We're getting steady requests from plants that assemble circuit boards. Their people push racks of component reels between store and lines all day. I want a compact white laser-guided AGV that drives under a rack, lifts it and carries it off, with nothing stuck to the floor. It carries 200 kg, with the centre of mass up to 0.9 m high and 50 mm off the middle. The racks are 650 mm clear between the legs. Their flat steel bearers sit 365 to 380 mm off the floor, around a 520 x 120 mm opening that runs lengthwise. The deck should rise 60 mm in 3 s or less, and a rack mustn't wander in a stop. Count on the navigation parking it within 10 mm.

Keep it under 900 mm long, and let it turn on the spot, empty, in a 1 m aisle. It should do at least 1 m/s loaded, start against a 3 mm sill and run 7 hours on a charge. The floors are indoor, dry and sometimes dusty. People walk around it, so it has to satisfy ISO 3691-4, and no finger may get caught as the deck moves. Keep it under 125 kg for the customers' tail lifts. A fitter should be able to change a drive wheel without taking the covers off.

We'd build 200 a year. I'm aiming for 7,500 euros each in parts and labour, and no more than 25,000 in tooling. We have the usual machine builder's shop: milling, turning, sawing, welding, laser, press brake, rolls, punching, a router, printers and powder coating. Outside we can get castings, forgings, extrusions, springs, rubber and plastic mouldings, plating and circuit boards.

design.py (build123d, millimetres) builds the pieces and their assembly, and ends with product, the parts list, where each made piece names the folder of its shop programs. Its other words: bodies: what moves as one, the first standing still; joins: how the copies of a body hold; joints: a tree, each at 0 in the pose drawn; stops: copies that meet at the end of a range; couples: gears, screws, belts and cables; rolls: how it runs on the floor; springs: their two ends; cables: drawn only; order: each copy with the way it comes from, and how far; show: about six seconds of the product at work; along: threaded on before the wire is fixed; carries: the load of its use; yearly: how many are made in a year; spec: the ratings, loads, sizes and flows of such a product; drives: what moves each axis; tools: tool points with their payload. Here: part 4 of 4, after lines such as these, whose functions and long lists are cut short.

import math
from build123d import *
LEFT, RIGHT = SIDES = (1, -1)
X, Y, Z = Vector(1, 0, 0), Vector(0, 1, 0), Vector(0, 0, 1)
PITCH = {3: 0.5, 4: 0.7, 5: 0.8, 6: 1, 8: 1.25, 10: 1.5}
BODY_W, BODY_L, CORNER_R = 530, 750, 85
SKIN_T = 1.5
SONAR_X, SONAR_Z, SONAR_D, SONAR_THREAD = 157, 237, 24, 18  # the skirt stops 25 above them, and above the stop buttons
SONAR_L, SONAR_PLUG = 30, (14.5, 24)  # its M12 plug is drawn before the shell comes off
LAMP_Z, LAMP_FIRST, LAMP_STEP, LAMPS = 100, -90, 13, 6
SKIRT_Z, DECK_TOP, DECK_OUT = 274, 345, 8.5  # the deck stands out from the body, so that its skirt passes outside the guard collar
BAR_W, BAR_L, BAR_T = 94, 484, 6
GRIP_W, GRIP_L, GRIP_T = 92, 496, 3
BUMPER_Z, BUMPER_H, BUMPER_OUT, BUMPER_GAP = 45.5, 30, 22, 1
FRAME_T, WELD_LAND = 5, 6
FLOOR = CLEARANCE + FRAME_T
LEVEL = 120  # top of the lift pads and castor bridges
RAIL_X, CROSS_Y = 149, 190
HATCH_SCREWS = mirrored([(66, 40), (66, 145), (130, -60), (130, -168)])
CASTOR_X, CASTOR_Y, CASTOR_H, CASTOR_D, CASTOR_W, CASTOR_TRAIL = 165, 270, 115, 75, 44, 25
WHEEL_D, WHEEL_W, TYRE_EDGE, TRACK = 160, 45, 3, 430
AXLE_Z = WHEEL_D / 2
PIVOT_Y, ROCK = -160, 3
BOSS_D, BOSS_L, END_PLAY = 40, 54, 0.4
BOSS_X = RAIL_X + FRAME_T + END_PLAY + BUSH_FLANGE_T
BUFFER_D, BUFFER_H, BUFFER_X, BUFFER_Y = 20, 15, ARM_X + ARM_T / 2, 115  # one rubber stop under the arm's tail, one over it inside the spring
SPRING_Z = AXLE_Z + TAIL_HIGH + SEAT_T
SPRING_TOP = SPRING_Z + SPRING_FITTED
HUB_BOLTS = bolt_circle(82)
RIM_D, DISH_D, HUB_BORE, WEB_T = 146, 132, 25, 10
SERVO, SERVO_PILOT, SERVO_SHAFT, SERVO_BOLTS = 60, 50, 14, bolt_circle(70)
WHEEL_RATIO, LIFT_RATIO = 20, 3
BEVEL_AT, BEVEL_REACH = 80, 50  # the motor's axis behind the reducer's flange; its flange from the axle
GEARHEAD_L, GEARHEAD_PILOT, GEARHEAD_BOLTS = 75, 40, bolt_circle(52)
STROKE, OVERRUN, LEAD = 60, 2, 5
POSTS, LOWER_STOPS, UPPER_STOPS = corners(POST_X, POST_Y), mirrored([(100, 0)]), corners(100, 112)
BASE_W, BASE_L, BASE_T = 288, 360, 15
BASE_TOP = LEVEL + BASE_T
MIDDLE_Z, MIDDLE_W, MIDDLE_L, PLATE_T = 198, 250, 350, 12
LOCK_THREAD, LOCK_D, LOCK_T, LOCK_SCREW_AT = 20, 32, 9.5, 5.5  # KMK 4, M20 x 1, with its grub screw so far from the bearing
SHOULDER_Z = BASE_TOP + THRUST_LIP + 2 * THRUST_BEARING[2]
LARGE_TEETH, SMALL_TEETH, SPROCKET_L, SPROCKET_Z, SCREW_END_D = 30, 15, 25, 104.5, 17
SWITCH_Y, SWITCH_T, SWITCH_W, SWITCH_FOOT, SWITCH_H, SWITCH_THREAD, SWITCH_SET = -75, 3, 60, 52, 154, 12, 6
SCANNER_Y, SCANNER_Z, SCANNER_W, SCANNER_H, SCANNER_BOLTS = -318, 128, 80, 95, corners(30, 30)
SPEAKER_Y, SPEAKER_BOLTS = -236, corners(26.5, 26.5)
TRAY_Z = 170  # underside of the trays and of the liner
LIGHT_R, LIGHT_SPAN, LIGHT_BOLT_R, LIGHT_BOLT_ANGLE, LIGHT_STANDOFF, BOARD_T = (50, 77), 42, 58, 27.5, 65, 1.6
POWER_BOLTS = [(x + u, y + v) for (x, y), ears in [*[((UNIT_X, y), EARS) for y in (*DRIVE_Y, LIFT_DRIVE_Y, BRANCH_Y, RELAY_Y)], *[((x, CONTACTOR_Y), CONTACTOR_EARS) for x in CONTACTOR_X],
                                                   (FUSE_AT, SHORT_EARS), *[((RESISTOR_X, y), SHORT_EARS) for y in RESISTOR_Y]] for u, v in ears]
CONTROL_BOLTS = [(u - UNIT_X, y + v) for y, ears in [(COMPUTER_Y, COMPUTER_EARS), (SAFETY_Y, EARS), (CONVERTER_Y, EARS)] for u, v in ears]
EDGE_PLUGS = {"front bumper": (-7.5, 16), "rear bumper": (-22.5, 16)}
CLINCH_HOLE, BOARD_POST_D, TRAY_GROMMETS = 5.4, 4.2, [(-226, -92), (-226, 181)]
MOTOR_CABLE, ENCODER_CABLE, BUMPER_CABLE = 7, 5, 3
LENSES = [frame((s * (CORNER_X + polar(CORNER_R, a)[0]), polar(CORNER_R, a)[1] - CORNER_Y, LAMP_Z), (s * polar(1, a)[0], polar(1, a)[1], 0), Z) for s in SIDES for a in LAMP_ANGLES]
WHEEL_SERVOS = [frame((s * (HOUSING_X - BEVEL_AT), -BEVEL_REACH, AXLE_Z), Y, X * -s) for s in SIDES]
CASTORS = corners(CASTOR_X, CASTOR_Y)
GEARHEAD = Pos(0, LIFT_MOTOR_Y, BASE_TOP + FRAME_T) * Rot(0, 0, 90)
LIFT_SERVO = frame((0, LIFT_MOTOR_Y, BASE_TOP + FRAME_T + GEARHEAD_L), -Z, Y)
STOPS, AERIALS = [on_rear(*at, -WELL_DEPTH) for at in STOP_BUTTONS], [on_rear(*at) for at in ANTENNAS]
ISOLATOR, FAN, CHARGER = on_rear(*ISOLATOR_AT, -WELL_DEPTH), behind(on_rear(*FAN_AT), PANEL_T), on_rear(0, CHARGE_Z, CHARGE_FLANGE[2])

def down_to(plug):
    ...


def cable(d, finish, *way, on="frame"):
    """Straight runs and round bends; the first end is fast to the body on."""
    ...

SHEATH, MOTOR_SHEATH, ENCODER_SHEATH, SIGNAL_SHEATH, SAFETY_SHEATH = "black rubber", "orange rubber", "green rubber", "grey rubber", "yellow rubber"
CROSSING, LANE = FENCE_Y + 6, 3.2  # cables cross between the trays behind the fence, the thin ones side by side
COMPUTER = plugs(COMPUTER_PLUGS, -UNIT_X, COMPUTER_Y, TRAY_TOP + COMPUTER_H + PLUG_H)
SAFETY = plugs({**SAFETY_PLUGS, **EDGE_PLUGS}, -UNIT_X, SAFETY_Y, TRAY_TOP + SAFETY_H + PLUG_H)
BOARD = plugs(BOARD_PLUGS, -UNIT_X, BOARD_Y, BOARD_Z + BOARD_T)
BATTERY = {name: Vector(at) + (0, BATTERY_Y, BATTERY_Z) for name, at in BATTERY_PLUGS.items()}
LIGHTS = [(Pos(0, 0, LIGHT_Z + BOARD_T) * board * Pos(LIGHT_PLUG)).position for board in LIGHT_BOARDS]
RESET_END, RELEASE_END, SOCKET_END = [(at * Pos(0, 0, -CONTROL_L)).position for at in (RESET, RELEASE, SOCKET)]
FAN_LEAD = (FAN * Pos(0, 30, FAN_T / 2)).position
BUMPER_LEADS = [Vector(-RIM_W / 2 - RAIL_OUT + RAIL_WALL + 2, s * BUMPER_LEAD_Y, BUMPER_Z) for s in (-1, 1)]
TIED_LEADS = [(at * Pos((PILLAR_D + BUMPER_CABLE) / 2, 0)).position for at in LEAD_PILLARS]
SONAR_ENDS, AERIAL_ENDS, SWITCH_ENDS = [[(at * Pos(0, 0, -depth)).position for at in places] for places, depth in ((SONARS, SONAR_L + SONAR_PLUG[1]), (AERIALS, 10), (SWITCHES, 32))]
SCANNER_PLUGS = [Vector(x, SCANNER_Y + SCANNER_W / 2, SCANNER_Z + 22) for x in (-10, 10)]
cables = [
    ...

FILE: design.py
    cable(3, SAFETY_SHEATH, RELEASE_END - (0, 0, 4), dict(y=324), dict(x=RESET_END.X), dict(y=RESET_END.Y)),
    *[cable(BUMPER_CABLE, SAFETY_SHEATH, start, dict(x=tied.X), dict(y=tied.Y), dict(z=135), dict(x=x, y=y, z=158), dict(z=z), *down_to(SAFETY[name]))
      for start, tied, (x, y), z, name in zip(BUMPER_LEADS, TIED_LEADS, TRAY_GROMMETS, (253, 241), EDGE_PLUGS)],
    cable(5, SAFETY_SHEATH, SCANNER_PLUGS[1], dict(y=-252), dict(z=236), dict(x=-181), dict(y=-100, z=254), dict(y=90), *down_to(SAFETY["scanner"])),
    cable(3, SAFETY_SHEATH, BOARD["safety"], dict(z=241), *down_to(SAFETY["board"])),

    cable(5, "blue rubber", SCANNER_PLUGS[0], dict(y=-252), dict(z=230), dict(x=COMPUTER["scanner"].X), dict(y=COMPUTER["scanner"].Y, z=241), COMPUTER["scanner"]),
    cable(3, SIGNAL_SHEATH, COMPUTER["host"], dict(z=238), *down_to(BOARD["host"])),
    *[cable(3, SHEATH, COMPUTER[name], dict(z=264.5), dict(x=x, y=y), dict(x=end.X), dict(y=349), dict(z=end.Z), end)
      for name, (x, y), end in zip(("left antenna", "right antenna"), ((-120, 300), (-130, 322)), AERIAL_ENDS)],

    cable(3, SIGNAL_SHEATH, BOARD["battery"], dict(z=BATTERY["data"].Z), dict(x=-146), dict(y=BATTERY["data"].Y), BATTERY["data"]),
    cable(3, SIGNAL_SHEATH, BOARD["fan"], dict(z=204), dict(x=-146), dict(y=304), dict(z=FAN_LEAD.Z + 10), *down_to(FAN_LEAD)),
    *[cable(3, SIGNAL_SHEATH, BOARD[name], dict(z=z), dict(x=-140), dict(y=-CROSSING), dict(x=end.X, z=end.Z), end) for name, z, end in zip(("lower switch", "upper switch"), (222, 232), SWITCH_ENDS)],
    cable(3, SIGNAL_SHEATH, BOARD["right light"], dict(z=202), dict(x=-146), dict(y=-120), dict(z=160), dict(y=LIGHTS[1].Y), *down_to(LIGHTS[1])),
    cable(3, SIGNAL_SHEATH, BOARD["left light"], dict(z=207), dict(x=-146), dict(y=-130), dict(z=165), dict(y=-CROSS_Y), dict(x=146), dict(y=LIGHTS[0].Y), *down_to(LIGHTS[0])),
    cable(3, SIGNAL_SHEATH, BOARD["speaker"], dict(z=212), dict(x=-140), dict(y=-172), dict(z=152), dict(y=-198), dict(x=0), *down_to(Vector(0, SPEAKER_Y, FLOOR + 33))),
    cable(3, SIGNAL_SHEATH, BOARD["right sonar"], dict(z=SONAR_Z + 4), dict(x=-SONAR_X), dict(y=-270), dict(y=-300, z=SONAR_Z), SONAR_ENDS[1]),
    cable(3, SIGNAL_SHEATH, BOARD["left sonar"], dict(z=SONAR_Z + 10), dict(x=5 - SONAR_X), dict(y=-296), dict(x=SONAR_X, z=SONAR_Z), SONAR_ENDS[0]),
]


# ---- The product

def made(material, finish, folder=None):
    return {"material": material, "finish": finish, "folder": folder}


def unit(name, material, finish, grams, *threads):
    return {"bought": name, "material": material, "finish": finish, "grams": grams, "threads": list(threads)}


def thread(d, start, end, male=False, pitch=None, at=(0, 0)):
    return {"male": male, "d": d, "pitch": pitch or PITCH[d], "from": [*at, start], "to": [*at, end]}


def standard(name, finish=None):
    return {"bought": name, **({"finish": finish} if finish else {})}


def some(name, first, last=None):
    return [f"{name}-{k}" for k in range(first, (last or first) + 1)]


def every(name, count):
    return some(name, 1, count)


def share(name, k, count=1):
    """The copies that belong to the k-th side, corner or servo."""
    return some(name, (k - 1) * count + 1, k * count)


def each(k, *names):
    return [f"{name}-{k}" for name in names]


def put(way, *copies, travel=450):
    names = [name for group in copies for name in ([group] if isinstance(group, str) else group)]
    return {"put": names, **({"from": list(way), "travel": travel} if way else {})}


def group(name, way, *steps, travel=450):
    return [{"group": name, "steps": list(steps)}, put(way, "@" + name, travel=travel)]


WHITE, BLACK, GREY = "#eeede4 paint", "black paint", "dark grey paint"
STEEL, SHEET, ALLOY, SHEET_ALLOY = "mild steel S235", "steel DC01", "aluminium 6061-T6", "aluminium 5052-H32"
WHEEL_SERVO_NAME = "brushless servo motor 48 V 400 W, 1.27 N m, 3000 rpm, 60 flange, 24 V spring brake of 0.65 N m rated for stops of 120 J, 2500-line encoder"
LIFT_SERVO_NAME = "brushless servo motor 48 V 200 W, 0.64 N m, 3000 rpm, 60 flange, 24 V spring brake, 2500-line encoder"
WHEEL_REDUCER_NAME = "right-angle planetary reducer 20:1, size 60, 40 N m rated, 70 N m peak, keyed hollow output 18, lip seal"
LIFT_REDUCER_NAME = "planetary reducer 3:1, size 60, 15 N m, keyed shaft 14"
CASTOR_NAME = "twin-wheel swivel castor 75 x 44, polyurethane, sealed races, plate 76 x 76, 150 kg"
BALL_SCREW_NAME = "ball screw and nut 25 x 5, thread 132 long, ends machined, 16.9 kN"
WHEEL_BEARING_NAME = "double-row angular contact ball bearing 3205 2RS, 25 x 52 x 20.6"
THRUST_NAME = "angular contact ball bearing 7204 B 2RS, 20 x 47 x 14"
SCANNER_NAME = "safety laser scanner 24 V 6 W, 270 degrees, Ethernet, two safety outputs, four inputs that select its field"
STOP_NAME = "mushroom emergency stop button for a 22 mm hole, twist to release, two NC contacts"
ISOLATOR_NAME = "battery isolator switch 2-pole, 60 V 40 A, 22 mm hole, plate 48 x 48"
FAN_NAME = "axial fan 60 x 60 x 25, 24 V 2 W, 38 m3/h"

pieces = {
    **{name: made(STEEL, GREY) for name in ("Base plate", "Rail", "Front cross member", "Rear cross member", "Pivot lug", "Pivot tie", "Lift pad", "Castor bridge", "Battery tray", "Rim")},
    **{name: made(STEEL, "zinc steel") for name in ("Rocker arm", "Rocker boss", "Castor pad", "Spring seat", "Spring post", "Keeper plate", "Stop bracket", "Motor plate", "Switch bracket", "Battery strap", "Cable fence", "Cable bar")},
    **{name: made(SHEET, "zinc steel") for name in ("Chain case", "Hatch cover", "Slide bar")},
    **{name: made(STEEL, BLACK) for name in ("Carrier plate", "Carrier channel", "Deck nut")},
    **{name: made(SHEET, WHITE) for name in ("Shell", "Shell lug", "Rear panel", "Deck top", "Deck skirt")},
    **{name: made(STEEL, WHITE) for name in ("Control well", "Deck boss")},
    **{name: made(SHEET_ALLOY, BLACK) for name in ("Liner floor", "Liner wall", "Liner roof", "Guard cover", "Guard collar", "Scanner bracket")},
    **{name: made(SHEET_ALLOY, "aluminium") for name in ("Power tray", "Control tray")},
    **{name: made(ALLOY, "aluminium") for name in ("Hub housing", "Wheel hub", "Lift base")},
    "Middle plate": made(STEEL, "zinc steel"),
    **{name: made(ALLOY, "aluminium") for name in ("Upper plate", "Thrust housing", "Thrust cap", "Grip bar", "Lower pillar", "Upper pillar", "Rear pillar")},
    **{name: made("alloy steel 42CrMo4", "blackened steel") for name in ("Axle", "Pivot pin")},
    "Post": made("steel C45", "blackened steel"),
    "Rocker spring": made("spring steel", "zinc steel"),
    "Column": made("hardened shaft steel", "ground steel"),
    "Tyre": made("TPU", "#b8502a rubber"),
    "Grip pad": made("rubber EPDM", "black rubber"),
    "Deck facing": made("rubber EPDM", "grey rubber"),
    "Bumper channel": made("aluminium 6063-T6", "aluminium"),
    "Charging block": made("acetal (POM)", "black plastic"),
    "Charging contact": made("copper", "nickel"),
    "Motion board": made("FR4", "green"),
    "Light board": made("FR4", "green"),

    "Wheel servo stator": unit(WHEEL_SERVO_NAME, "aluminium", BLACK, 850),
    "Wheel servo rotor": unit(WHEEL_SERVO_NAME, "steel", "bright steel", 380),
    "Wheel servo brake": unit(WHEEL_SERVO_NAME, "steel", GREY, 400),
    "Wheel servo encoder": unit(WHEEL_SERVO_NAME, "aluminium", "black plastic", 90),
    "Lift servo stator": unit(LIFT_SERVO_NAME, "aluminium", BLACK, 560),
    "Lift servo rotor": unit(LIFT_SERVO_NAME, "steel", "bright steel", 260),
    "Lift servo brake": unit(LIFT_SERVO_NAME, "steel", GREY, 400),
    "Lift servo encoder": unit(LIFT_SERVO_NAME, "aluminium", "black plastic", 90),
    "Wheel reducer": unit(WHEEL_REDUCER_NAME, "aluminium", "aluminium", 1400, *[thread(6, 0, -10, at=p) for p in HUB_BOLTS],
                          *[{**thread(5, 0, 0), "from": [x, -BEVEL_REACH, z - BEVEL_AT], "to": [x, 14 - BEVEL_REACH, z - BEVEL_AT]} for x, z in SERVO_BOLTS]),
    "Wheel reducer input": unit(WHEEL_REDUCER_NAME, "steel", "bright steel", 120),
    "Wheel reducer output": unit(WHEEL_REDUCER_NAME, "steel", "bright steel", 340),
    "Lift reducer": unit(LIFT_REDUCER_NAME, "aluminium", "aluminium", 680, *[thread(5, 0, 10, at=p) for p in GEARHEAD_BOLTS], *[thread(5, GEARHEAD_L, GEARHEAD_L - 14, at=p) for p in SERVO_BOLTS]),
    "Lift reducer input": unit(LIFT_REDUCER_NAME, "steel", "bright steel", 60),
    "Lift reducer output": unit(LIFT_REDUCER_NAME, "steel", "bright steel", 220, thread(5, SPROCKET_Z - BASE_TOP - FRAME_T + 0.5, SPROCKET_Z - BASE_TOP - FRAME_T + 13.5)),
    "Castor plate": unit(CASTOR_NAME, "steel", "zinc steel", 360),
    "Castor fork": unit(CASTOR_NAME, "steel", "zinc steel", 380),
    "Castor wheels": unit(CASTOR_NAME, "polyurethane on nylon", "#b8502a plastic", 240),
    "Track brush": unit("strip brush 48 wide, nylon bristles 20 long, back 72 x 10 x 5 with two holes", "pa6", "black plastic", 8),
    "Ball screw": unit(BALL_SCREW_NAME, "bearing steel", "bright steel", 660, thread(LOCK_THREAD, SPROCKET_Z + SPROCKET_L - SHOULDER_Z, -26, True, 1), thread(5, SPROCKET_Z - SHOULDER_Z + 0.5, SPROCKET_Z - SHOULDER_Z + 13.5)),
    "Ball nut": unit(BALL_SCREW_NAME, "bearing steel", "grey steel", 368),
    "Guide bush": unit("guide bush 25 x 35 x 80 with a square flange 48, self-lubricating bronze with graphite plugs", "bronze", "bronze", 385),
    "Thrust bearing inner": unit(THRUST_NAME, "bearing steel", "ground steel", 36),
    "Thrust bearing outer": unit(THRUST_NAME, "bearing steel", "ground steel", 74),
    "Wheel bearing inner": unit(WHEEL_BEARING_NAME, "bearing steel", "ground steel", 60),
    "Wheel bearing outer": unit(WHEEL_BEARING_NAME, "bearing steel", "ground steel", 120),
    **{name: standard("BEARING 6202") for name in ("Top bearing inner", "Top bearing outer")},
    "Large sprocket": unit("sprocket 06B-1, 30 teeth, bore 17, keyway 5", "steel C45", "steel", 360),
    "Small sprocket": unit("sprocket 06B-1, 15 teeth, bore 14, keyway 5", "steel C45", "steel", 170),
    "Chain": unit("roller chain 06B-1, simplex, 44 pitches with a connecting link", "steel", "grey steel", 172),
    "Pivot bush": unit("flanged sintered bronze bush 20 x 26 x 20", "sintered bronze", "bronze", 35),
    "Rocker stop": unit("rubber stop 20 x 15, 90 Shore A, on a steel plate with an M5 stud, cut to 5", "rubber", "black rubber", 12, thread(5, 0, -FRAME_T, True)),
    "Lock nut": unit("slotted lock nut KMK 4, M20 x 1, with a locking insert and its grub screw", "steel", "bright steel", 30, thread(LOCK_THREAD, 0, LOCK_T, pitch=1)),
    "Sprocket key": unit("parallel key DIN6885 A 5 x 5 x 20, steel C45", "steel C45", "bright steel", 3.7),
    "Drive key": unit("parallel key DIN6885 A 6 x 6 x 36, steel C45", "steel C45", "bright steel", 9.8),
    "Wheel bolt": unit("hex flange bolt M8 x 20, class 8.8, zinc plated, DIN 6921", "steel, class 8.8", "zinc steel", 17.1, thread(8, -2.5, -2 * WEB_T, True)),
    "Axle circlip": {**unit("shaft circlip DIN 471 25 x 1.2, groove 23.9 x 1.3", "spring steel", "blackened spring steel", 1.8), "flexible": True},
    "Circlip": {**unit("external circlip DIN 471, 15 x 1", "spring steel", "blackened spring steel", 0.7), "flexible": True},
    "Lead grommet": unit("slit rubber grommet 11 x 3.5 for a 6 mm wall", "rubber", "black rubber", 1.2),
    "Tray grommet": unit("slit rubber grommet 11 x 3.5 for 3 mm sheet", "rubber", "black rubber", 0.9),
    "Cable tie": {**unit("cable tie 2.5 x 100, nylon, 80 N", "pa6", "black plastic", 0.3), "flexible": True},
    "Motor cable relief": unit("strain relief bushing, hole 12.7 x 11.4, round cord 7.2", "pa6", "black plastic", 1.6),
    "Encoder cable relief": unit("strain relief bushing, hole 10 x 9, round cord 5", "pa6", "black plastic", 1),
    "Wire saddle": unit("self-adhesive wire saddle 46 x 16", "pa6", "white plastic", 1.5),
    "Ring terminal": unit("bare ring terminal 6 mm2, M5", "copper, tinned", "tin", 2.2),
    "Strap pad": unit("self-adhesive EPDM foam pad 30 x 30 x 5", "foam", "black rubber", 0.7),
    "Slide tape": unit("self-adhesive nylon slide tape 30 x 0.5, cut to 550", "pa6", "black plastic", 9),
    "Skirt washer": unit("large or penny washer ISO7093 M3, 9 x 0.8, stainless steel", "stainless steel 304", "stainless steel", 0.35),
    "Shell washer": unit("large or penny washer ISO7093 M6, 18 x 1.6, zinc steel", "mild steel", "zinc steel", 2.8),
    "Sprocket washer": unit("large washer M5 x 25", "steel", "zinc steel", 5.5),
    "Castor nut": unit("serrated flange nut M8, class 8, zinc plated, DIN 6923", "steel", "zinc steel", 7.9, thread(8, 0, 8)),
    "Tray standoff": unit("male-female hexagon standoff M5 x 50 + 8, 8 across flats, brass", "brass", "brass", 23, thread(5, 0, -8, True), thread(5, TRAY_Z - LEVEL, TRAY_Z - LEVEL - 10)),
    "Light standoff": unit("brass hexagon spacer M4 x 65, tapped at both ends", "brass", "brass", 20, thread(4, 0, 10), thread(4, LIGHT_STANDOFF, LIGHT_STANDOFF - 10)),

    "Battery": unit("LiFePO4 battery pack 48 V 20 Ah with BMS protection and thermistor", "steel", "#27508c paint", 9500),
    "Servo drive": unit("servo drive 48 V, 12 A, 36 A peak, CAN, with 24 V logic supply, safe torque off, precharge circuit, braking chopper, encoder output, brake output and release input", "aluminium", GREY, 300),
    "Lift drive": unit("servo drive 48 V, 6 A, 9 A peak, CAN, with 24 V logic supply, safe torque off, precharge circuit and brake output", "aluminium", GREY, 220),
    "Braking resistor": unit("aluminium-housed braking resistor 10 ohm, 50 W, 500 J a stop, with thermal cut-out", "aluminium", "aluminium", 40),
    "Branch fuse block": unit("fuse block 58 V 60 A, three ways, with blade fuses of 20 A, 20 A and 10 A and a minus bar", "pa6", "#c0281e plastic", 90),
    "Charge relay": unit("charging relay 60 V 20 A, 24 V coil, with a 15 A fuse and a diode input for a hand charger", "pa6", "black plastic", 90),
    "Contactor": unit("DC contactor 2-pole, 60 V 80 A, 24 V coil with suppressor and mirror contact", "pa6", "black plastic", 190),
    "Fuse block": unit("fuse block 58 V with a 40 A fuse and a through terminal for minus", "pa6", "#c0281e plastic", 80),
    "Converter": unit("DC-DC converter 48 V to 24 V, 150 W, with fused input", "aluminium", "aluminium", 280),
    "Computer": unit("fanless computer 24 V 15 W with Ethernet and Wi-Fi", "aluminium", BLACK, 600),
    "Safety controller": unit("dual-channel safety controller 24 V 3 W, with a speed and direction monitor for two encoders", "pa6", "yellow plastic", 180),
    "Scanner": unit(SCANNER_NAME, "aluminium", "black plastic", 500, *[thread(4, 0, 10, at=p) for p in SCANNER_BOLTS]),
    "Scanner lamp": unit(SCANNER_NAME, "PC", "#6ff0f0 plastic", 1),
    "Sonar": unit("ultrasonic sensor M18, 24 V, with M12 plug", "pbt", "black plastic", 30, thread(SONAR_THREAD, 0, -SONAR_L, True, 1)),
    "Sonar nut": unit("lock nut M18 x 1", "pa6", "black plastic", 2, thread(SONAR_THREAD, 0, 4, pitch=1)),
    "Lift switch": unit("inductive proximity switch M12, 4 mm on all metals, 24 V", "brass", "nickel", 25, thread(SWITCH_THREAD, -32, 14, True, 1)),
    **{name: unit("lock nut M12 x 1", "brass", "nickel", 4, thread(12, 0, 4, pitch=1)) for name in ("Lift switch nut", "Antenna nut")},
    "Antenna": unit("Wi-Fi puck antenna, M12 stud", "abs", "black plastic", 25, thread(12, 0, -10, True, 1)),
    "Bumper strip": unit("pressure-sensitive rubber safety edge 30 x 25, cut and terminated, lead with M8 plug", "rubber EPDM", "black rubber", 520),
    "Lens": unit("LED panel lens for an 8 mm hole", "PC", "#5cc8f5 plastic", 0.4),
    "Speaker": unit("paper-cone loudspeaker, 66 square, 33 deep, 8 ohm, 5 W", "steel", "zinc steel", 138),
    "Stop button collar": unit(STOP_NAME, "pa6", "yellow plastic", 14, thread(22, 0, -10, True, 1.5)),
    "Stop button head": unit(STOP_NAME, "pa6", "red plastic", 14),
    "Stop button contacts": unit(STOP_NAME, "pa6", "grey plastic", 28),
    "Isolator knob": unit(ISOLATOR_NAME, "pa6", "black plastic", 35, thread(22, 0, -10, True, 1.5)),
    "Isolator contacts": unit(ISOLATOR_NAME, "pa6", "grey plastic", 120),
    "Reset button": unit("lit push button 22 mm, momentary, 24 V", "stainless steel 304", "stainless steel", 34, thread(22, 0, -16, True, 1.5)),
    "Release switch": unit("key switch 22 mm, two positions, two contacts, 24 V", "stainless steel 304", "stainless steel", 45, thread(22, 0, -16, True, 1.5)),
    "Charging socket": unit("keyed two-pole panel socket for a 22 mm hole, 60 V 15 A, finger-safe", "pa6", "black plastic", 20, thread(22, 0, -16, True, 1.5)),
    "Panel nut": unit("panel nut M22 x 1.5", "pa6", "grey plastic", 3, thread(22, 0, 6, pitch=1.5)),
    "Fan frame": unit(FAN_NAME, "pbt", "black plastic", 38),
    "Fan rotor": unit(FAN_NAME, "pbt", "dark grey plastic", 26),
    "Fan guard": unit("plastic finger guard 60 x 60 x 4", "pa6", "black plastic", 8),

    **{name: standard("ISO4762 " + size) for size, names in {
        "M3x6": ("Speaker screw", "Board screw"), "M4x8": ("Scanner bracket screw", "Light board screw", "Unit screw", "Grip bar screw", "Chain case screw"), "M4x10": ("Scanner screw",), "M5x8": ("Keeper screw",),
        "M5x12": ("Guide bush screw", "Sprocket screw", "Switch bracket screw"), "M5x16": ("Servo screw",), "M6x10": ("Stop bracket screw",), "M6x16": ("Motor plate screw",), "M6x30": ("Hub screw",),
        "M6x55": ("Thrust screw",), "M8x16": ("Front castor screw",), "M8x20": ("Rear castor screw",), "M8x25": ("Lift screw",), "M8x35": ("Upper stop screw",), "M8x65": ("Lower stop screw",),
        "M10x20": ("Carrier screw",), "M10x30": ("Post screw",)}.items() for name in names},
    **{name: standard("ISO7380 " + size) for size, names in {
        "M4x6": ("Bumper screw", "Hatch screw"), "M4x10": ("Charging block screw", "Track brush screw"), "M4x12": ("Light standoff screw",), "M4x35": ("Fan screw",), "M5x8": ("Strap screw",), "M5x10": ("Tray screw", "Panel screw"),
        "M5x12": ("Spring post screw",), "M6x16": ("Pillar screw", "Shell screw"), "M6x20": ("Ball nut screw",), "M10x30": ("Lower column screw",)}.items() for name in names},
    "Deck screw": standard("ISO10642 M6x12", "stainless steel"),
    "Skirt screw": standard("ISO7380 M3x4", "stainless steel"),
    "Liner screw": standard("ISO7380 M6x12", "blackened steel"),
    "Reducer screw": standard("ISO10642 M5x12"),
    "Upper column screw": standard("ISO10642 M8x25"),
    "Stop nut": standard("ISO4032 M8"),
    "Fan nut": standard("ISO4032 M4"),
    "Contact stud": standard("ROD M5x25", "brass"),
    "Contact nut": standard("ISO4035 M5", "brass"),
    "Terminal nut": standard("ISO4032 M5", "brass"),
    "Pillar stud": standard("ROD M6x25"),
    "Dowel": standard("ISO2338 4x10"),
    "Clinch nut": standard("CLINCH M4"),
    "Board post": standard("STANDOFF M3x12"),
}
for name, piece in pieces.items():
    if "folder" in piece:
        piece["folder"] = name.lower().replace(" ", "_")
pieces["Lift base"]["threads"] = [thread(8, 0, BASE_T, at=p) for p in LOWER_STOPS]
pieces["Upper plate"]["threads"] = [thread(8, 0, PLATE_T, at=p) for p in UPPER_STOPS]

bodies = {"frame": ["Base plate-1"]}
joints, couples, stops, joins, springs = [], [], [], [], []

for k, (side, s) in enumerate(zip(("left", "right"), SIDES), 1):
    rocker, wheel, rotor_name = f"{side} rocker", f"{side} wheel", f"{side} rotor"
    bodies[rocker] = [*each(k, "Rocker arm", "Rocker boss", "Castor pad", "Spring seat", "Hub housing", "Wheel bearing outer", "Wheel reducer", "Wheel servo stator", "Wheel servo brake", "Wheel servo encoder"), f"Castor plate-{2 * k - 1}",
                      *share("Pivot bush", k, 2), *share("Hub screw", k, 4), *share("Servo screw", k, 4), *share("Front castor screw", k, 4)]
    bodies[wheel] = [*each(k, "Axle", "Axle circlip", "Wheel bearing inner", "Drive key", "Wheel hub", "Tyre", "Wheel reducer output"), *share("Wheel bolt", k, 4)]
    bodies[rotor_name] = each(k, "Wheel servo rotor", "Wheel reducer input")
    joints += [
        # Nothing sets a rocker: its wheel and its castor stand on the floor, and that holds it against its spring
        {"name": rocker, "type": "hinge", "on": "frame", "moves": rocker, "at": [s * (BOSS_X + BOSS_L / 2), PIVOT_Y, AXLE_Z], "axis": [1, 0, 0], "range": [-ROCK, ROCK], "holds_by": "load"},
        {"name": wheel, "type": "hinge", "on": rocker, "moves": wheel, "at": [s * TRACK / 2, 0, AXLE_Z], "axis": [1, 0, 0]},
        {"name": rotor_name, "type": "hinge", "on": rocker, "moves": rotor_name, "at": list(WHEEL_SERVOS[k - 1].position), "axis": [0, s, 0]},
    ]
    couples.append({"follows": rotor_name, "drive": wheel, "ratio": WHEEL_RATIO, "between": each(k, "Wheel reducer input", "Wheel reducer output"), "unit": True})
    stops += [{"joint": rocker, "at": angle, "between": [f"Rocker arm-{k}", stop]} for angle, stop in ((-ROCK, f"Rocker stop-{k}"), (ROCK, f"Rocker stop-{k + 2}"))]
    springs.append({"copy": f"Rocker spring-{k}", "from": ["frame", [s * BUFFER_X, BUFFER_Y, SPRING_TOP]], "to": [rocker, [s * BUFFER_X, BUFFER_Y, SPRING_Z]]})
    joins += [[f"Rocker arm-{k}", other, "weld"] for other in each(k, "Rocker boss", "Castor pad", "Spring seat")]  # MAG fillets
    joins += [[bush, f"Rocker boss-{k}", "press"] for bush in share("Pivot bush", k, 2)]
    joins += [[*each(k, "Wheel bearing inner", "Axle"), "press"], [*each(k, "Axle circlip", "Axle"), "snap"], [*each(k, "Slide tape", "Slide bar"), "glue"]]
    joins += [[f"Tyre-{k}", f"Wheel hub-{k}", "overmould"], [f"Bumper strip-{k}", f"Bumper channel-{k}", "snap"], [f"Dowel-{k}", "Base plate-1", "press"], [f"Carrier channel-{k}", "Carrier plate-1", "weld"]]
    joins += [[f"Rail-{k}", other, "weld"] for other in ("Base plate-1", "Front cross member-1", "Rear cross member-1", *share("Lift pad", k, 2))]
    joins += [[f"Castor bridge-{k}", other, "weld"] for other in ("Base plate-1", "Rear cross member-1")] + [[f"Pivot lug-{k}", "Base plate-1", "weld"]]
    joins += [[tie, f"Lower pillar-{k + 2}", "tie"] for tie in share("Cable tie", k, 2)]
    joins += [[f"Pivot tie-{k}", other, "weld"] for other in ("Base plate-1", *each(k, "Rail", "Pivot lug"))]
    bodies[f"{side} stop button"] = [f"Stop button head-{k}"]
    joints.append({"name": f"{side} stop button", "type": "slide", "on": "frame", "moves": f"{side} stop button", "at": list(STOPS[k - 1].position), "axis": [0, -1, 0], "range": [0, 5]})

CASTOR_NAMES = ("left front", "left rear", "right front", "right rear")
for k, (corner, (x, y)) in enumerate(zip(CASTOR_NAMES, CASTORS), 1):
    swivel, wheel = f"{corner} swivel", f"{corner} castor"
    bodies[swivel], bodies[wheel] = [f"Castor fork-{k}"], [f"Castor wheels-{k}"]
    joints += [
        {"name": swivel, "type": "hinge", "on": corner.replace("front", "rocker") if y < 0 else "frame", "moves": swivel, "at": [x, y, CASTOR_H - 15], "axis": [0, 0, 1]},
        {"name": wheel, "type": "hinge", "on": swivel, "moves": wheel, "at": [x, y + CASTOR_TRAIL, CASTOR_D / 2], "axis": [1, 0, 0]},
    ]

bodies.update({
    "deck": [*each(1, "Middle plate", "Ball nut", "Carrier plate", "Grip bar", "Grip pad", "Deck top", "Deck facing", "Deck skirt"), *every("Ball nut screw", 6), *every("Guide bush", 4), *every("Guide bush screw", 16), *every("Post", 4),
             *every("Post screw", 4), *every("Carrier channel", 2), *every("Carrier screw", 4), *every("Grip bar screw", 6), *every("Deck nut", 4), *every("Deck boss", 4), *every("Deck screw", 4),
             *every("Slide bar", 2), *every("Slide tape", 2), *every("Skirt washer", 6), *every("Skirt screw", 6)],
    "spindle": [*each(1, "Ball screw", "Large sprocket", "Sprocket key", "Sprocket washer", "Sprocket screw", "Top bearing inner", "Circlip", "Lock nut"), *every("Thrust bearing inner", 2)],
    "lift pinion": ["Lift reducer output-1", "Small sprocket-1", *each(2, "Sprocket key", "Sprocket washer", "Sprocket screw")],
    "lift rotor": ["Lift servo rotor-1", "Lift reducer input-1"],
    "fan": ["Fan rotor-1"],
})
joints += [
    {"name": "lift", "type": "slide", "on": "frame", "moves": "deck", "at": [0, 0, MIDDLE_Z], "axis": [0, 0, 1], "range": [-OVERRUN, STROKE + OVERRUN]},
    {"name": "spindle", "type": "hinge", "on": "frame", "moves": "spindle", "at": [0, 0, SHOULDER_Z], "axis": [0, 0, 1]},
    {"name": "lift pinion", "type": "hinge", "on": "frame", "moves": "lift pinion", "at": list(GEARHEAD.position), "axis": [0, 0, 1]},
    {"name": "lift rotor", "type": "hinge", "on": "frame", "moves": "lift rotor", "at": list(LIFT_SERVO.position), "axis": [0, 0, 1]},
    {"name": "fan", "type": "hinge", "on": "frame", "moves": "fan", "at": list(FAN.position), "axis": [0, 1, 0]},
]
couples += [
    {"follows": "spindle", "drive": "lift", "ratio": -360 / LEAD, "between": ["Ball screw-1", "Ball nut-1"], "unit": True},
    {"follows": "lift pinion", "drive": "spindle", "between": ["Small sprocket-1", "Large sprocket-1"], "belt": "Chain-1"},
    {"follows": "lift rotor", "drive": "lift pinion", "ratio": LIFT_RATIO, "between": ["Lift reducer input-1", "Lift reducer output-1"], "unit": True},
]
stops += [{"joint": "lift", "at": -OVERRUN, "between": ["Middle plate-1", "Lower stop screw-1"]}, {"joint": "lift", "at": STROKE + OVERRUN, "between": ["Middle plate-1", "Upper stop screw-1"]}]
joins += [
    *[[name, "Base plate-1", "weld"] for name in each(1, "Front cross member", "Rear cross member", "Battery tray") + every("Rim", 2)],  # MAG fillets, stitched along the rim
    *[[lug, "Shell-1", "weld"] for lug in every("Shell lug", 6)],  # spot welds
    *[[well, "Rear panel-1", "weld"] for well in every("Control well", 3)],  # TIG stitches from inside
    *[[nut, "Carrier plate-1", "weld"] for nut in every("Deck nut", 4)], ["Rim-1", "Rim-2", "weld"],  # MAG
    *[[name, "Deck top-1", "weld"] for name in ["Deck skirt-1", *every("Deck boss", 4)]],  # TIG, ground flush
    ["Liner wall-1", "Liner floor-1", "weld"], ["Liner wall-1", "Liner roof-1", "weld"], ["Guard collar-1", "Guard cover-1", "weld"],  # TIG stitches
    ["Grip pad-1", "Grip bar-1", "glue"], ["Deck facing-1", "Deck top-1", "glue"], ["Circlip-1", "Ball screw-1", "snap"], *[[name, "Control tray-1", "snap"] for name in every("Tray grommet", 2)],
    *[[*each(k, "Lead grommet", "Rim"), "snap"] for k in (1, 2)],
    *[[name, "Cable bar-1", "snap"] for name in every("Motor cable relief", 2) + every("Encoder cable relief", 2)],
    *[[pad, "Battery strap-1", "glue"] for pad in every("Strap pad", 2)],
    *[[saddle, wall, "glue"] for k, wall in enumerate(("Cable fence-1", "Control tray-1"), 1) for saddle in share("Wire saddle", k, 2)],
    ["Isolator contacts-1", "Isolator knob-1", "snap"], *[[*each(k, "Stop button contacts", "Stop button collar"), "snap"] for k in (1, 2)],
    *[[lens, "Shell-1", "glue"] for lens in every("Lens", 2 * LAMPS)],
    # Nuts and posts are clinched: the tray's metal flows into their undercut
    *[[nut, "Power tray-1", "press"] for nut in every("Clinch nut", len(POWER_BOLTS))],
    *[[nut, "Control tray-1", "press"] for nut in some("Clinch nut", len(POWER_BOLTS) + 1, len(POWER_BOLTS + CONTROL_BOLTS)) + every("Board post", 4)],
]


def rocker_steps(k, out):
    inner, outer = share("Pivot bush", k, 2)
    return [
        put(None, f"Rocker arm-{k}"), put(out, f"Rocker boss-{k}"), put(-Z, f"Castor pad-{k}"), put(Z, f"Spring seat-{k}"), put(-out, inner), put(out, outer),
        *group(f"hub {k}", -out, put(None, f"Hub housing-{k}"), put(-out, each(k, "Wheel bearing inner", "Wheel bearing outer")), put(out, f"Axle-{k}"), put(-out, f"Axle circlip-{k}"), put(Z * -out.X, f"Drive key-{k}")),
        put(-out, each(k, "Wheel reducer", "Wheel reducer input", "Wheel reducer output")), put(out, share("Hub screw", k, 4)),
        put(-Y, each(k, "Wheel servo stator", "Wheel servo rotor", "Wheel servo brake", "Wheel servo encoder")), put(-Y, share("Servo screw", k, 4)),
        put(-Z, each(2 * k - 1, "Castor plate", "Castor fork", "Castor wheels")), put(-Z, share("Front castor screw", k, 4)),
        # The tyre is moulded onto its hub, not slid on
        *group(f"wheel {k}", out, put(None, f"Wheel hub-{k}"), put(out, f"Tyre-{k}")), put(out, share("Wheel bolt", k, 4)),
    ]


lift_steps = [
    put(None, "Lift base-1"), put(Z, "Thrust housing-1"), *[put(Z, each(k, "Thrust bearing inner", "Thrust bearing outer")) for k in (1, 2)], put(Z, "Thrust cap-1"), put(Z, every("Thrust screw", 4)),
    put(Z, some("Stop nut", 1, 2)), put(Z, every("Lower stop screw", 2)),
    *group("lift drive", Z, put(None, "Motor plate-1"), put(Z, each(1, "Lift reducer", "Lift reducer input", "Lift reducer output")), put(-Z, every("Reducer screw", 4)), put(Y, "Sprocket key-2"),
           put(Z, each(1, "Lift servo stator", "Lift servo rotor", "Lift servo brake", "Lift servo encoder")), put(Z, share("Servo screw", 3, 4))),
    put(Z, every("Motor plate screw", 4)),
    *group("carriage", Z, put(None, "Middle plate-1"), put(-Z, "Ball screw-1", "Ball nut-1"), put(-Z, every("Ball nut screw", 6)), put(Z, every("Guide bush", 4)), put(Z, every("Guide bush screw", 16)),
           put(Z, every("Post", 4)), put(-Z, every("Post screw", 4))),
    put(-Z, "Lock nut-1"), {"put": ["Sprocket key-1"], "path": [[0, 6, 0], [0, 0, -60]]}, put(-Z, "Large sprocket-1", "Small sprocket-1"), put(-Z, every("Sprocket washer", 2)), put(-Z, every("Sprocket screw", 2)),
    {"put": ["Chain-1"], "in_place": "wound"},  # laid round both sprockets and closed by its connecting link
    put(Z, every("Column", 4)), put(-Z, every("Lower column screw", 4)),
    *group("head", Z, put(None, "Upper plate-1"), put(-Z, some("Stop nut", 3, 6)), put(-Z, every("Upper stop screw", 4))), put(Z, every("Upper column screw", 4)),
    put(Z, "Top bearing inner-1", "Top bearing outer-1"), put(Z, "Circlip-1"),
    put(Z, "Switch bracket-1"), put(Z, every("Switch bracket screw", 4)),
    {"put": ["Lift switch nut-1", "Lift switch nut-3"], "from": [1, 0, 0], "travel": 45}, put(-Y, every("Lift switch", 2)), put(-Y, "Lift switch nut-2", "Lift switch nut-4"),
]
panel_steps = [
    put(None, "Rear panel-1"), put(-Y, every("Control well", 3), travel=60),
    *[put(Y, each(k, "Stop button collar", "Stop button head")) for k in (1, 2)], put(Y, each(1, "Isolator knob", "Reset button", "Release switch", "Charging socket"), every("Antenna", 2)),
    put(-Y, every("Panel nut", 6), every("Antenna nut", 2), travel=60), put(-Y, every("Stop button contacts", 2), "Isolator contacts-1", travel=60),
    put(-Y, "Fan frame-1", "Fan rotor-1", travel=60), put(-Y, "Fan guard-1", travel=60), put(Y, every("Fan screw", 4)), put(-Y, every("Fan nut", 4), travel=60),
    *group("charging block", Y, put(None, "Charging block-1"), put(Y, every("Charging contact", 2)), put(-Y, every("Contact stud", 4)), put(-Y, every("Contact nut", 4)),
           put(-Y, every("Ring terminal", 2)), put(-Y, every("Terminal nut", 4)), travel=60), put(-Y, every("Charging block screw", 4)),
]
shell_steps = [
    put(None, "Shell-1"), put(Z, every("Shell lug", 6)), put(-Y, every("Sonar", 2)), put(Y, every("Sonar nut", 2), travel=70),
    *[put(at.z_axis.direction, f"Lens-{k}", travel=40) for k, at in enumerate(LENSES, 1)],
]
# Every screw and stud without a lock nut takes medium threadlocker, which the joins have no word for
order = [
    put(None, "Base plate-1"), put(Z, every("Rail", 2)), put(Z, every("Lift pad", 4)), put(Z, "Front cross member-1", "Rear cross member-1"), put(Z, every("Pivot lug", 2), "Battery tray-1"),
    put(Z, every("Castor bridge", 2), every("Pivot tie", 2)), put(Z, "Rim-1"), put(Z, "Rim-2"), put(Z, some("Rocker stop", 1, 2), every("Dowel", 2)),
    *[step for k, s in enumerate(SIDES, 1) for step in [
        *group(f"rocker {k}", Z, *rocker_steps(k, X * s)), put(X * s, f"Pivot pin-{k}"), put(Z, f"Keeper plate-{k}"), put(X * s, share("Keeper screw", k, 2)),
        put(Z, f"Rocker spring-{k}"), *group(f"stop {k}", Z, put(None, f"Stop bracket-{k}"), put(-Z, f"Spring post-{k}"), put(Z, f"Spring post screw-{k}"), put(-Z, f"Rocker stop-{k + 2}")),
        put(X * s, share("Stop bracket screw", k, 2)),
        put(-Z, each(2 * k, "Castor plate", "Castor fork", "Castor wheels")), put(-Z, share("Rear castor screw", k, 4)), put(Z, share("Castor nut", k, 4))]],
    *group("lift", Z, *lift_steps), *group("fence", Y, put(None, "Cable fence-1"), put(Y, share("Wire saddle", 1, 2))), put(Z, every("Lift screw", 8)),
    put(-Z, "Chain case-1"), put(-Z, every("Chain case screw", 4)), put(-Z, "Hatch cover-1"), put(-Z, every("Hatch screw", len(HATCH_SCREWS))),
    put(-Z, every("Track brush", 2)), put(-Z, every("Track brush screw", 4)),
    put(Z, "Speaker-1"), put(Z, every("Speaker screw", 4)),
    *group("scanner", Z, put(None, "Scanner bracket-1"), put(Z, "Scanner-1", "Scanner lamp-1"), put(-Z, every("Scanner screw", 4))), put(Z, every("Scanner bracket screw", 4)),
    put(Z, every("Light standoff", 4)), put(-Z, every("Light standoff screw", 4)), put(Z, every("Light board", 2)), put(Z, every("Light board screw", 4)),
    put(Z, every("Lower pillar", 8), every("Rear pillar", 2)), put(-Z, every("Pillar screw", 10)), put(Z, every("Pillar stud", 4), every("Tray standoff", 6)),
    {"put": every("Cable tie", 4), "in_place": "tied"},
    *group("liner", Z, put(None, "Liner floor-1"), put(Z, "Liner wall-1"), put(Z, "Liner roof-1")), put(Z, "Cable bar-1"), put(Z, every("Liner screw", 4)),
    put(Z, every("Motor cable relief", 2), every("Encoder cable relief", 2)),
    put(Z, "Battery-1"), *group("strap", Z, put(None, "Battery strap-1"), put(-Z, every("Strap pad", 2))), put(Z, every("Strap screw", 2)),
    *group("power tray", Z, put(None, "Power tray-1"), put(-Z, every("Clinch nut", len(POWER_BOLTS))),
           put(Z, every("Servo drive", 2), every("Contactor", 2), every("Braking resistor", 2), each(1, "Lift drive", "Charge relay", "Fuse block", "Branch fuse block")), put(Z, every("Unit screw", len(POWER_BOLTS)))),
    *group("control tray", Z, put(None, "Control tray-1"), put(-Z, some("Clinch nut", len(POWER_BOLTS) + 1, len(POWER_BOLTS + CONTROL_BOLTS)), every("Board post", 4)), put(-X, share("Wire saddle", 2, 2)),
           put(Z, every("Tray grommet", 2), each(1, "Computer", "Safety controller", "Converter", "Motion board")), put(Z, some("Unit screw", len(POWER_BOLTS) + 1, len(POWER_BOLTS + CONTROL_BOLTS)), every("Board screw", 4))),
    put(Z, every("Tray screw", 6)), put(Z, every("Upper pillar", 4)),
    *group("rear panel", Y, *panel_steps), put(Y, every("Panel screw", 4)),
    *[step for k, s in enumerate(SIDES, 1) for step in [
        put(Y * -s, f"Bumper channel-{k}"), put(Y * -s, some("Bumper screw", 7 * k - 6, 7 * k - 4)), put(X * s, some("Bumper screw", 7 * k - 3, 7 * k - 2)), put(X * -s, some("Bumper screw", 7 * k - 1, 7 * k)),
        put(-X, f"Lead grommet-{k}"), put(Y * -s, f"Bumper strip-{k}")]],
    *group("shell", Z, *shell_steps),
    *group("guard", Z, put(None, "Guard cover-1"), put(Z, "Guard collar-1")), put(Z, every("Shell washer", 6)), put(Z, every("Shell screw", 6)),
    *group("carrier", Z, put(None, "Carrier plate-1"), put(-Z, every("Deck nut", 4)), put(-Z, every("Carrier channel", 2)), put(Z, "Grip bar-1"), put(-Z, every("Grip bar screw", 6)), put(Z, "Grip pad-1")), put(Z, every("Carrier screw", 4)),
    *group("deck", Z, put(None, "Deck top-1"), put(-Z, every("Deck boss", 4)), put(-Z, "Deck skirt-1"), put(Z, "Deck facing-1"), *[step for k, s in enumerate(SIDES, 1) for step in [
        put(X * -s, f"Slide bar-{k}", travel=60), put(X * s, share("Skirt washer", k, 3)), put(X * s, share("Skirt screw", k, 3)), put(X * -s, f"Slide tape-{k}", travel=60)]]),
    put(Z, every("Deck screw", 4)),
]

product = {
    "name": "Laser-guided lifting AGV, 200 kg",
    "yearly": 200,
    "pieces": pieces,
    "bodies": bodies,
    "joins": joins,
    "joints": joints,
    "stops": stops,
    "couples": couples,
    "springs": springs,
    "drives": [
        # 1.27 N m x 20 x 0.9; 150 rpm is 1.25 m/s
        *[{"joint": f"{side} wheel", "by": each(k, "Wheel servo stator", "Wheel servo rotor"), "rated": 22.8, "peak": 68, "speed": 900, "brake": True} for k, side in enumerate(("left", "right"), 1)],
        # 0.64 N m x 3 x 2 x 0.85 on a lead of 5 is 4.1 kN, and 6.1 kN at the lift drive's 9 A
        {"joint": "lift", "by": ["Lift servo stator-1", "Lift servo rotor-1"], "rated": 4000, "peak": 6000, "speed": 40, "brake": True},
    ],
    "tools": [{"on": "Grip pad-1", "at": [0, 0, DECK_TOP - SKIN_T + BAR_T + GRIP_T], "payload_kg": 200}],
    "rolls": {"along": [0, -1, 0], "wheels": [["left wheel", "Tyre-1"], ["right wheel", "Tyre-2"], *[[f"{corner} castor", f"Castor wheels-{k}"] for k, corner in enumerate(CASTOR_NAMES, 1)]]},
    "cables": cables,
    "order": order,
    "show": [{"light": True, "seconds": 0.3}, {"move": {"roll": 400}, "seconds": 1.2}, {"move": {"lift": STROKE}, "seconds": 1.5}, {"move": {"roll": 800}, "seconds": 1.2}, {"move": {"lift": 0}, "seconds": 1.5}, {"move": {"roll": 1200}, "seconds": 1.2}],
    # A rack's bearers lie flat on the deck all round the strip, which keys them sideways and fore and aft; the strip bears the load too, should a bearer be set down on it
    "carries": [{"on": ["Deck facing-1"], "newtons": 2000}, {"on": ["Grip pad-1"], "newtons": 2000}],
    "spec": {"size": [BODY_L + 2 * BUMPER_OUT, BODY_W + 2 * BUMPER_OUT, DECK_TOP - SKIN_T + BAR_T + GRIP_T], "grams": 100000, "volts": 48, "watts": 130, "run_hours": 7},
}
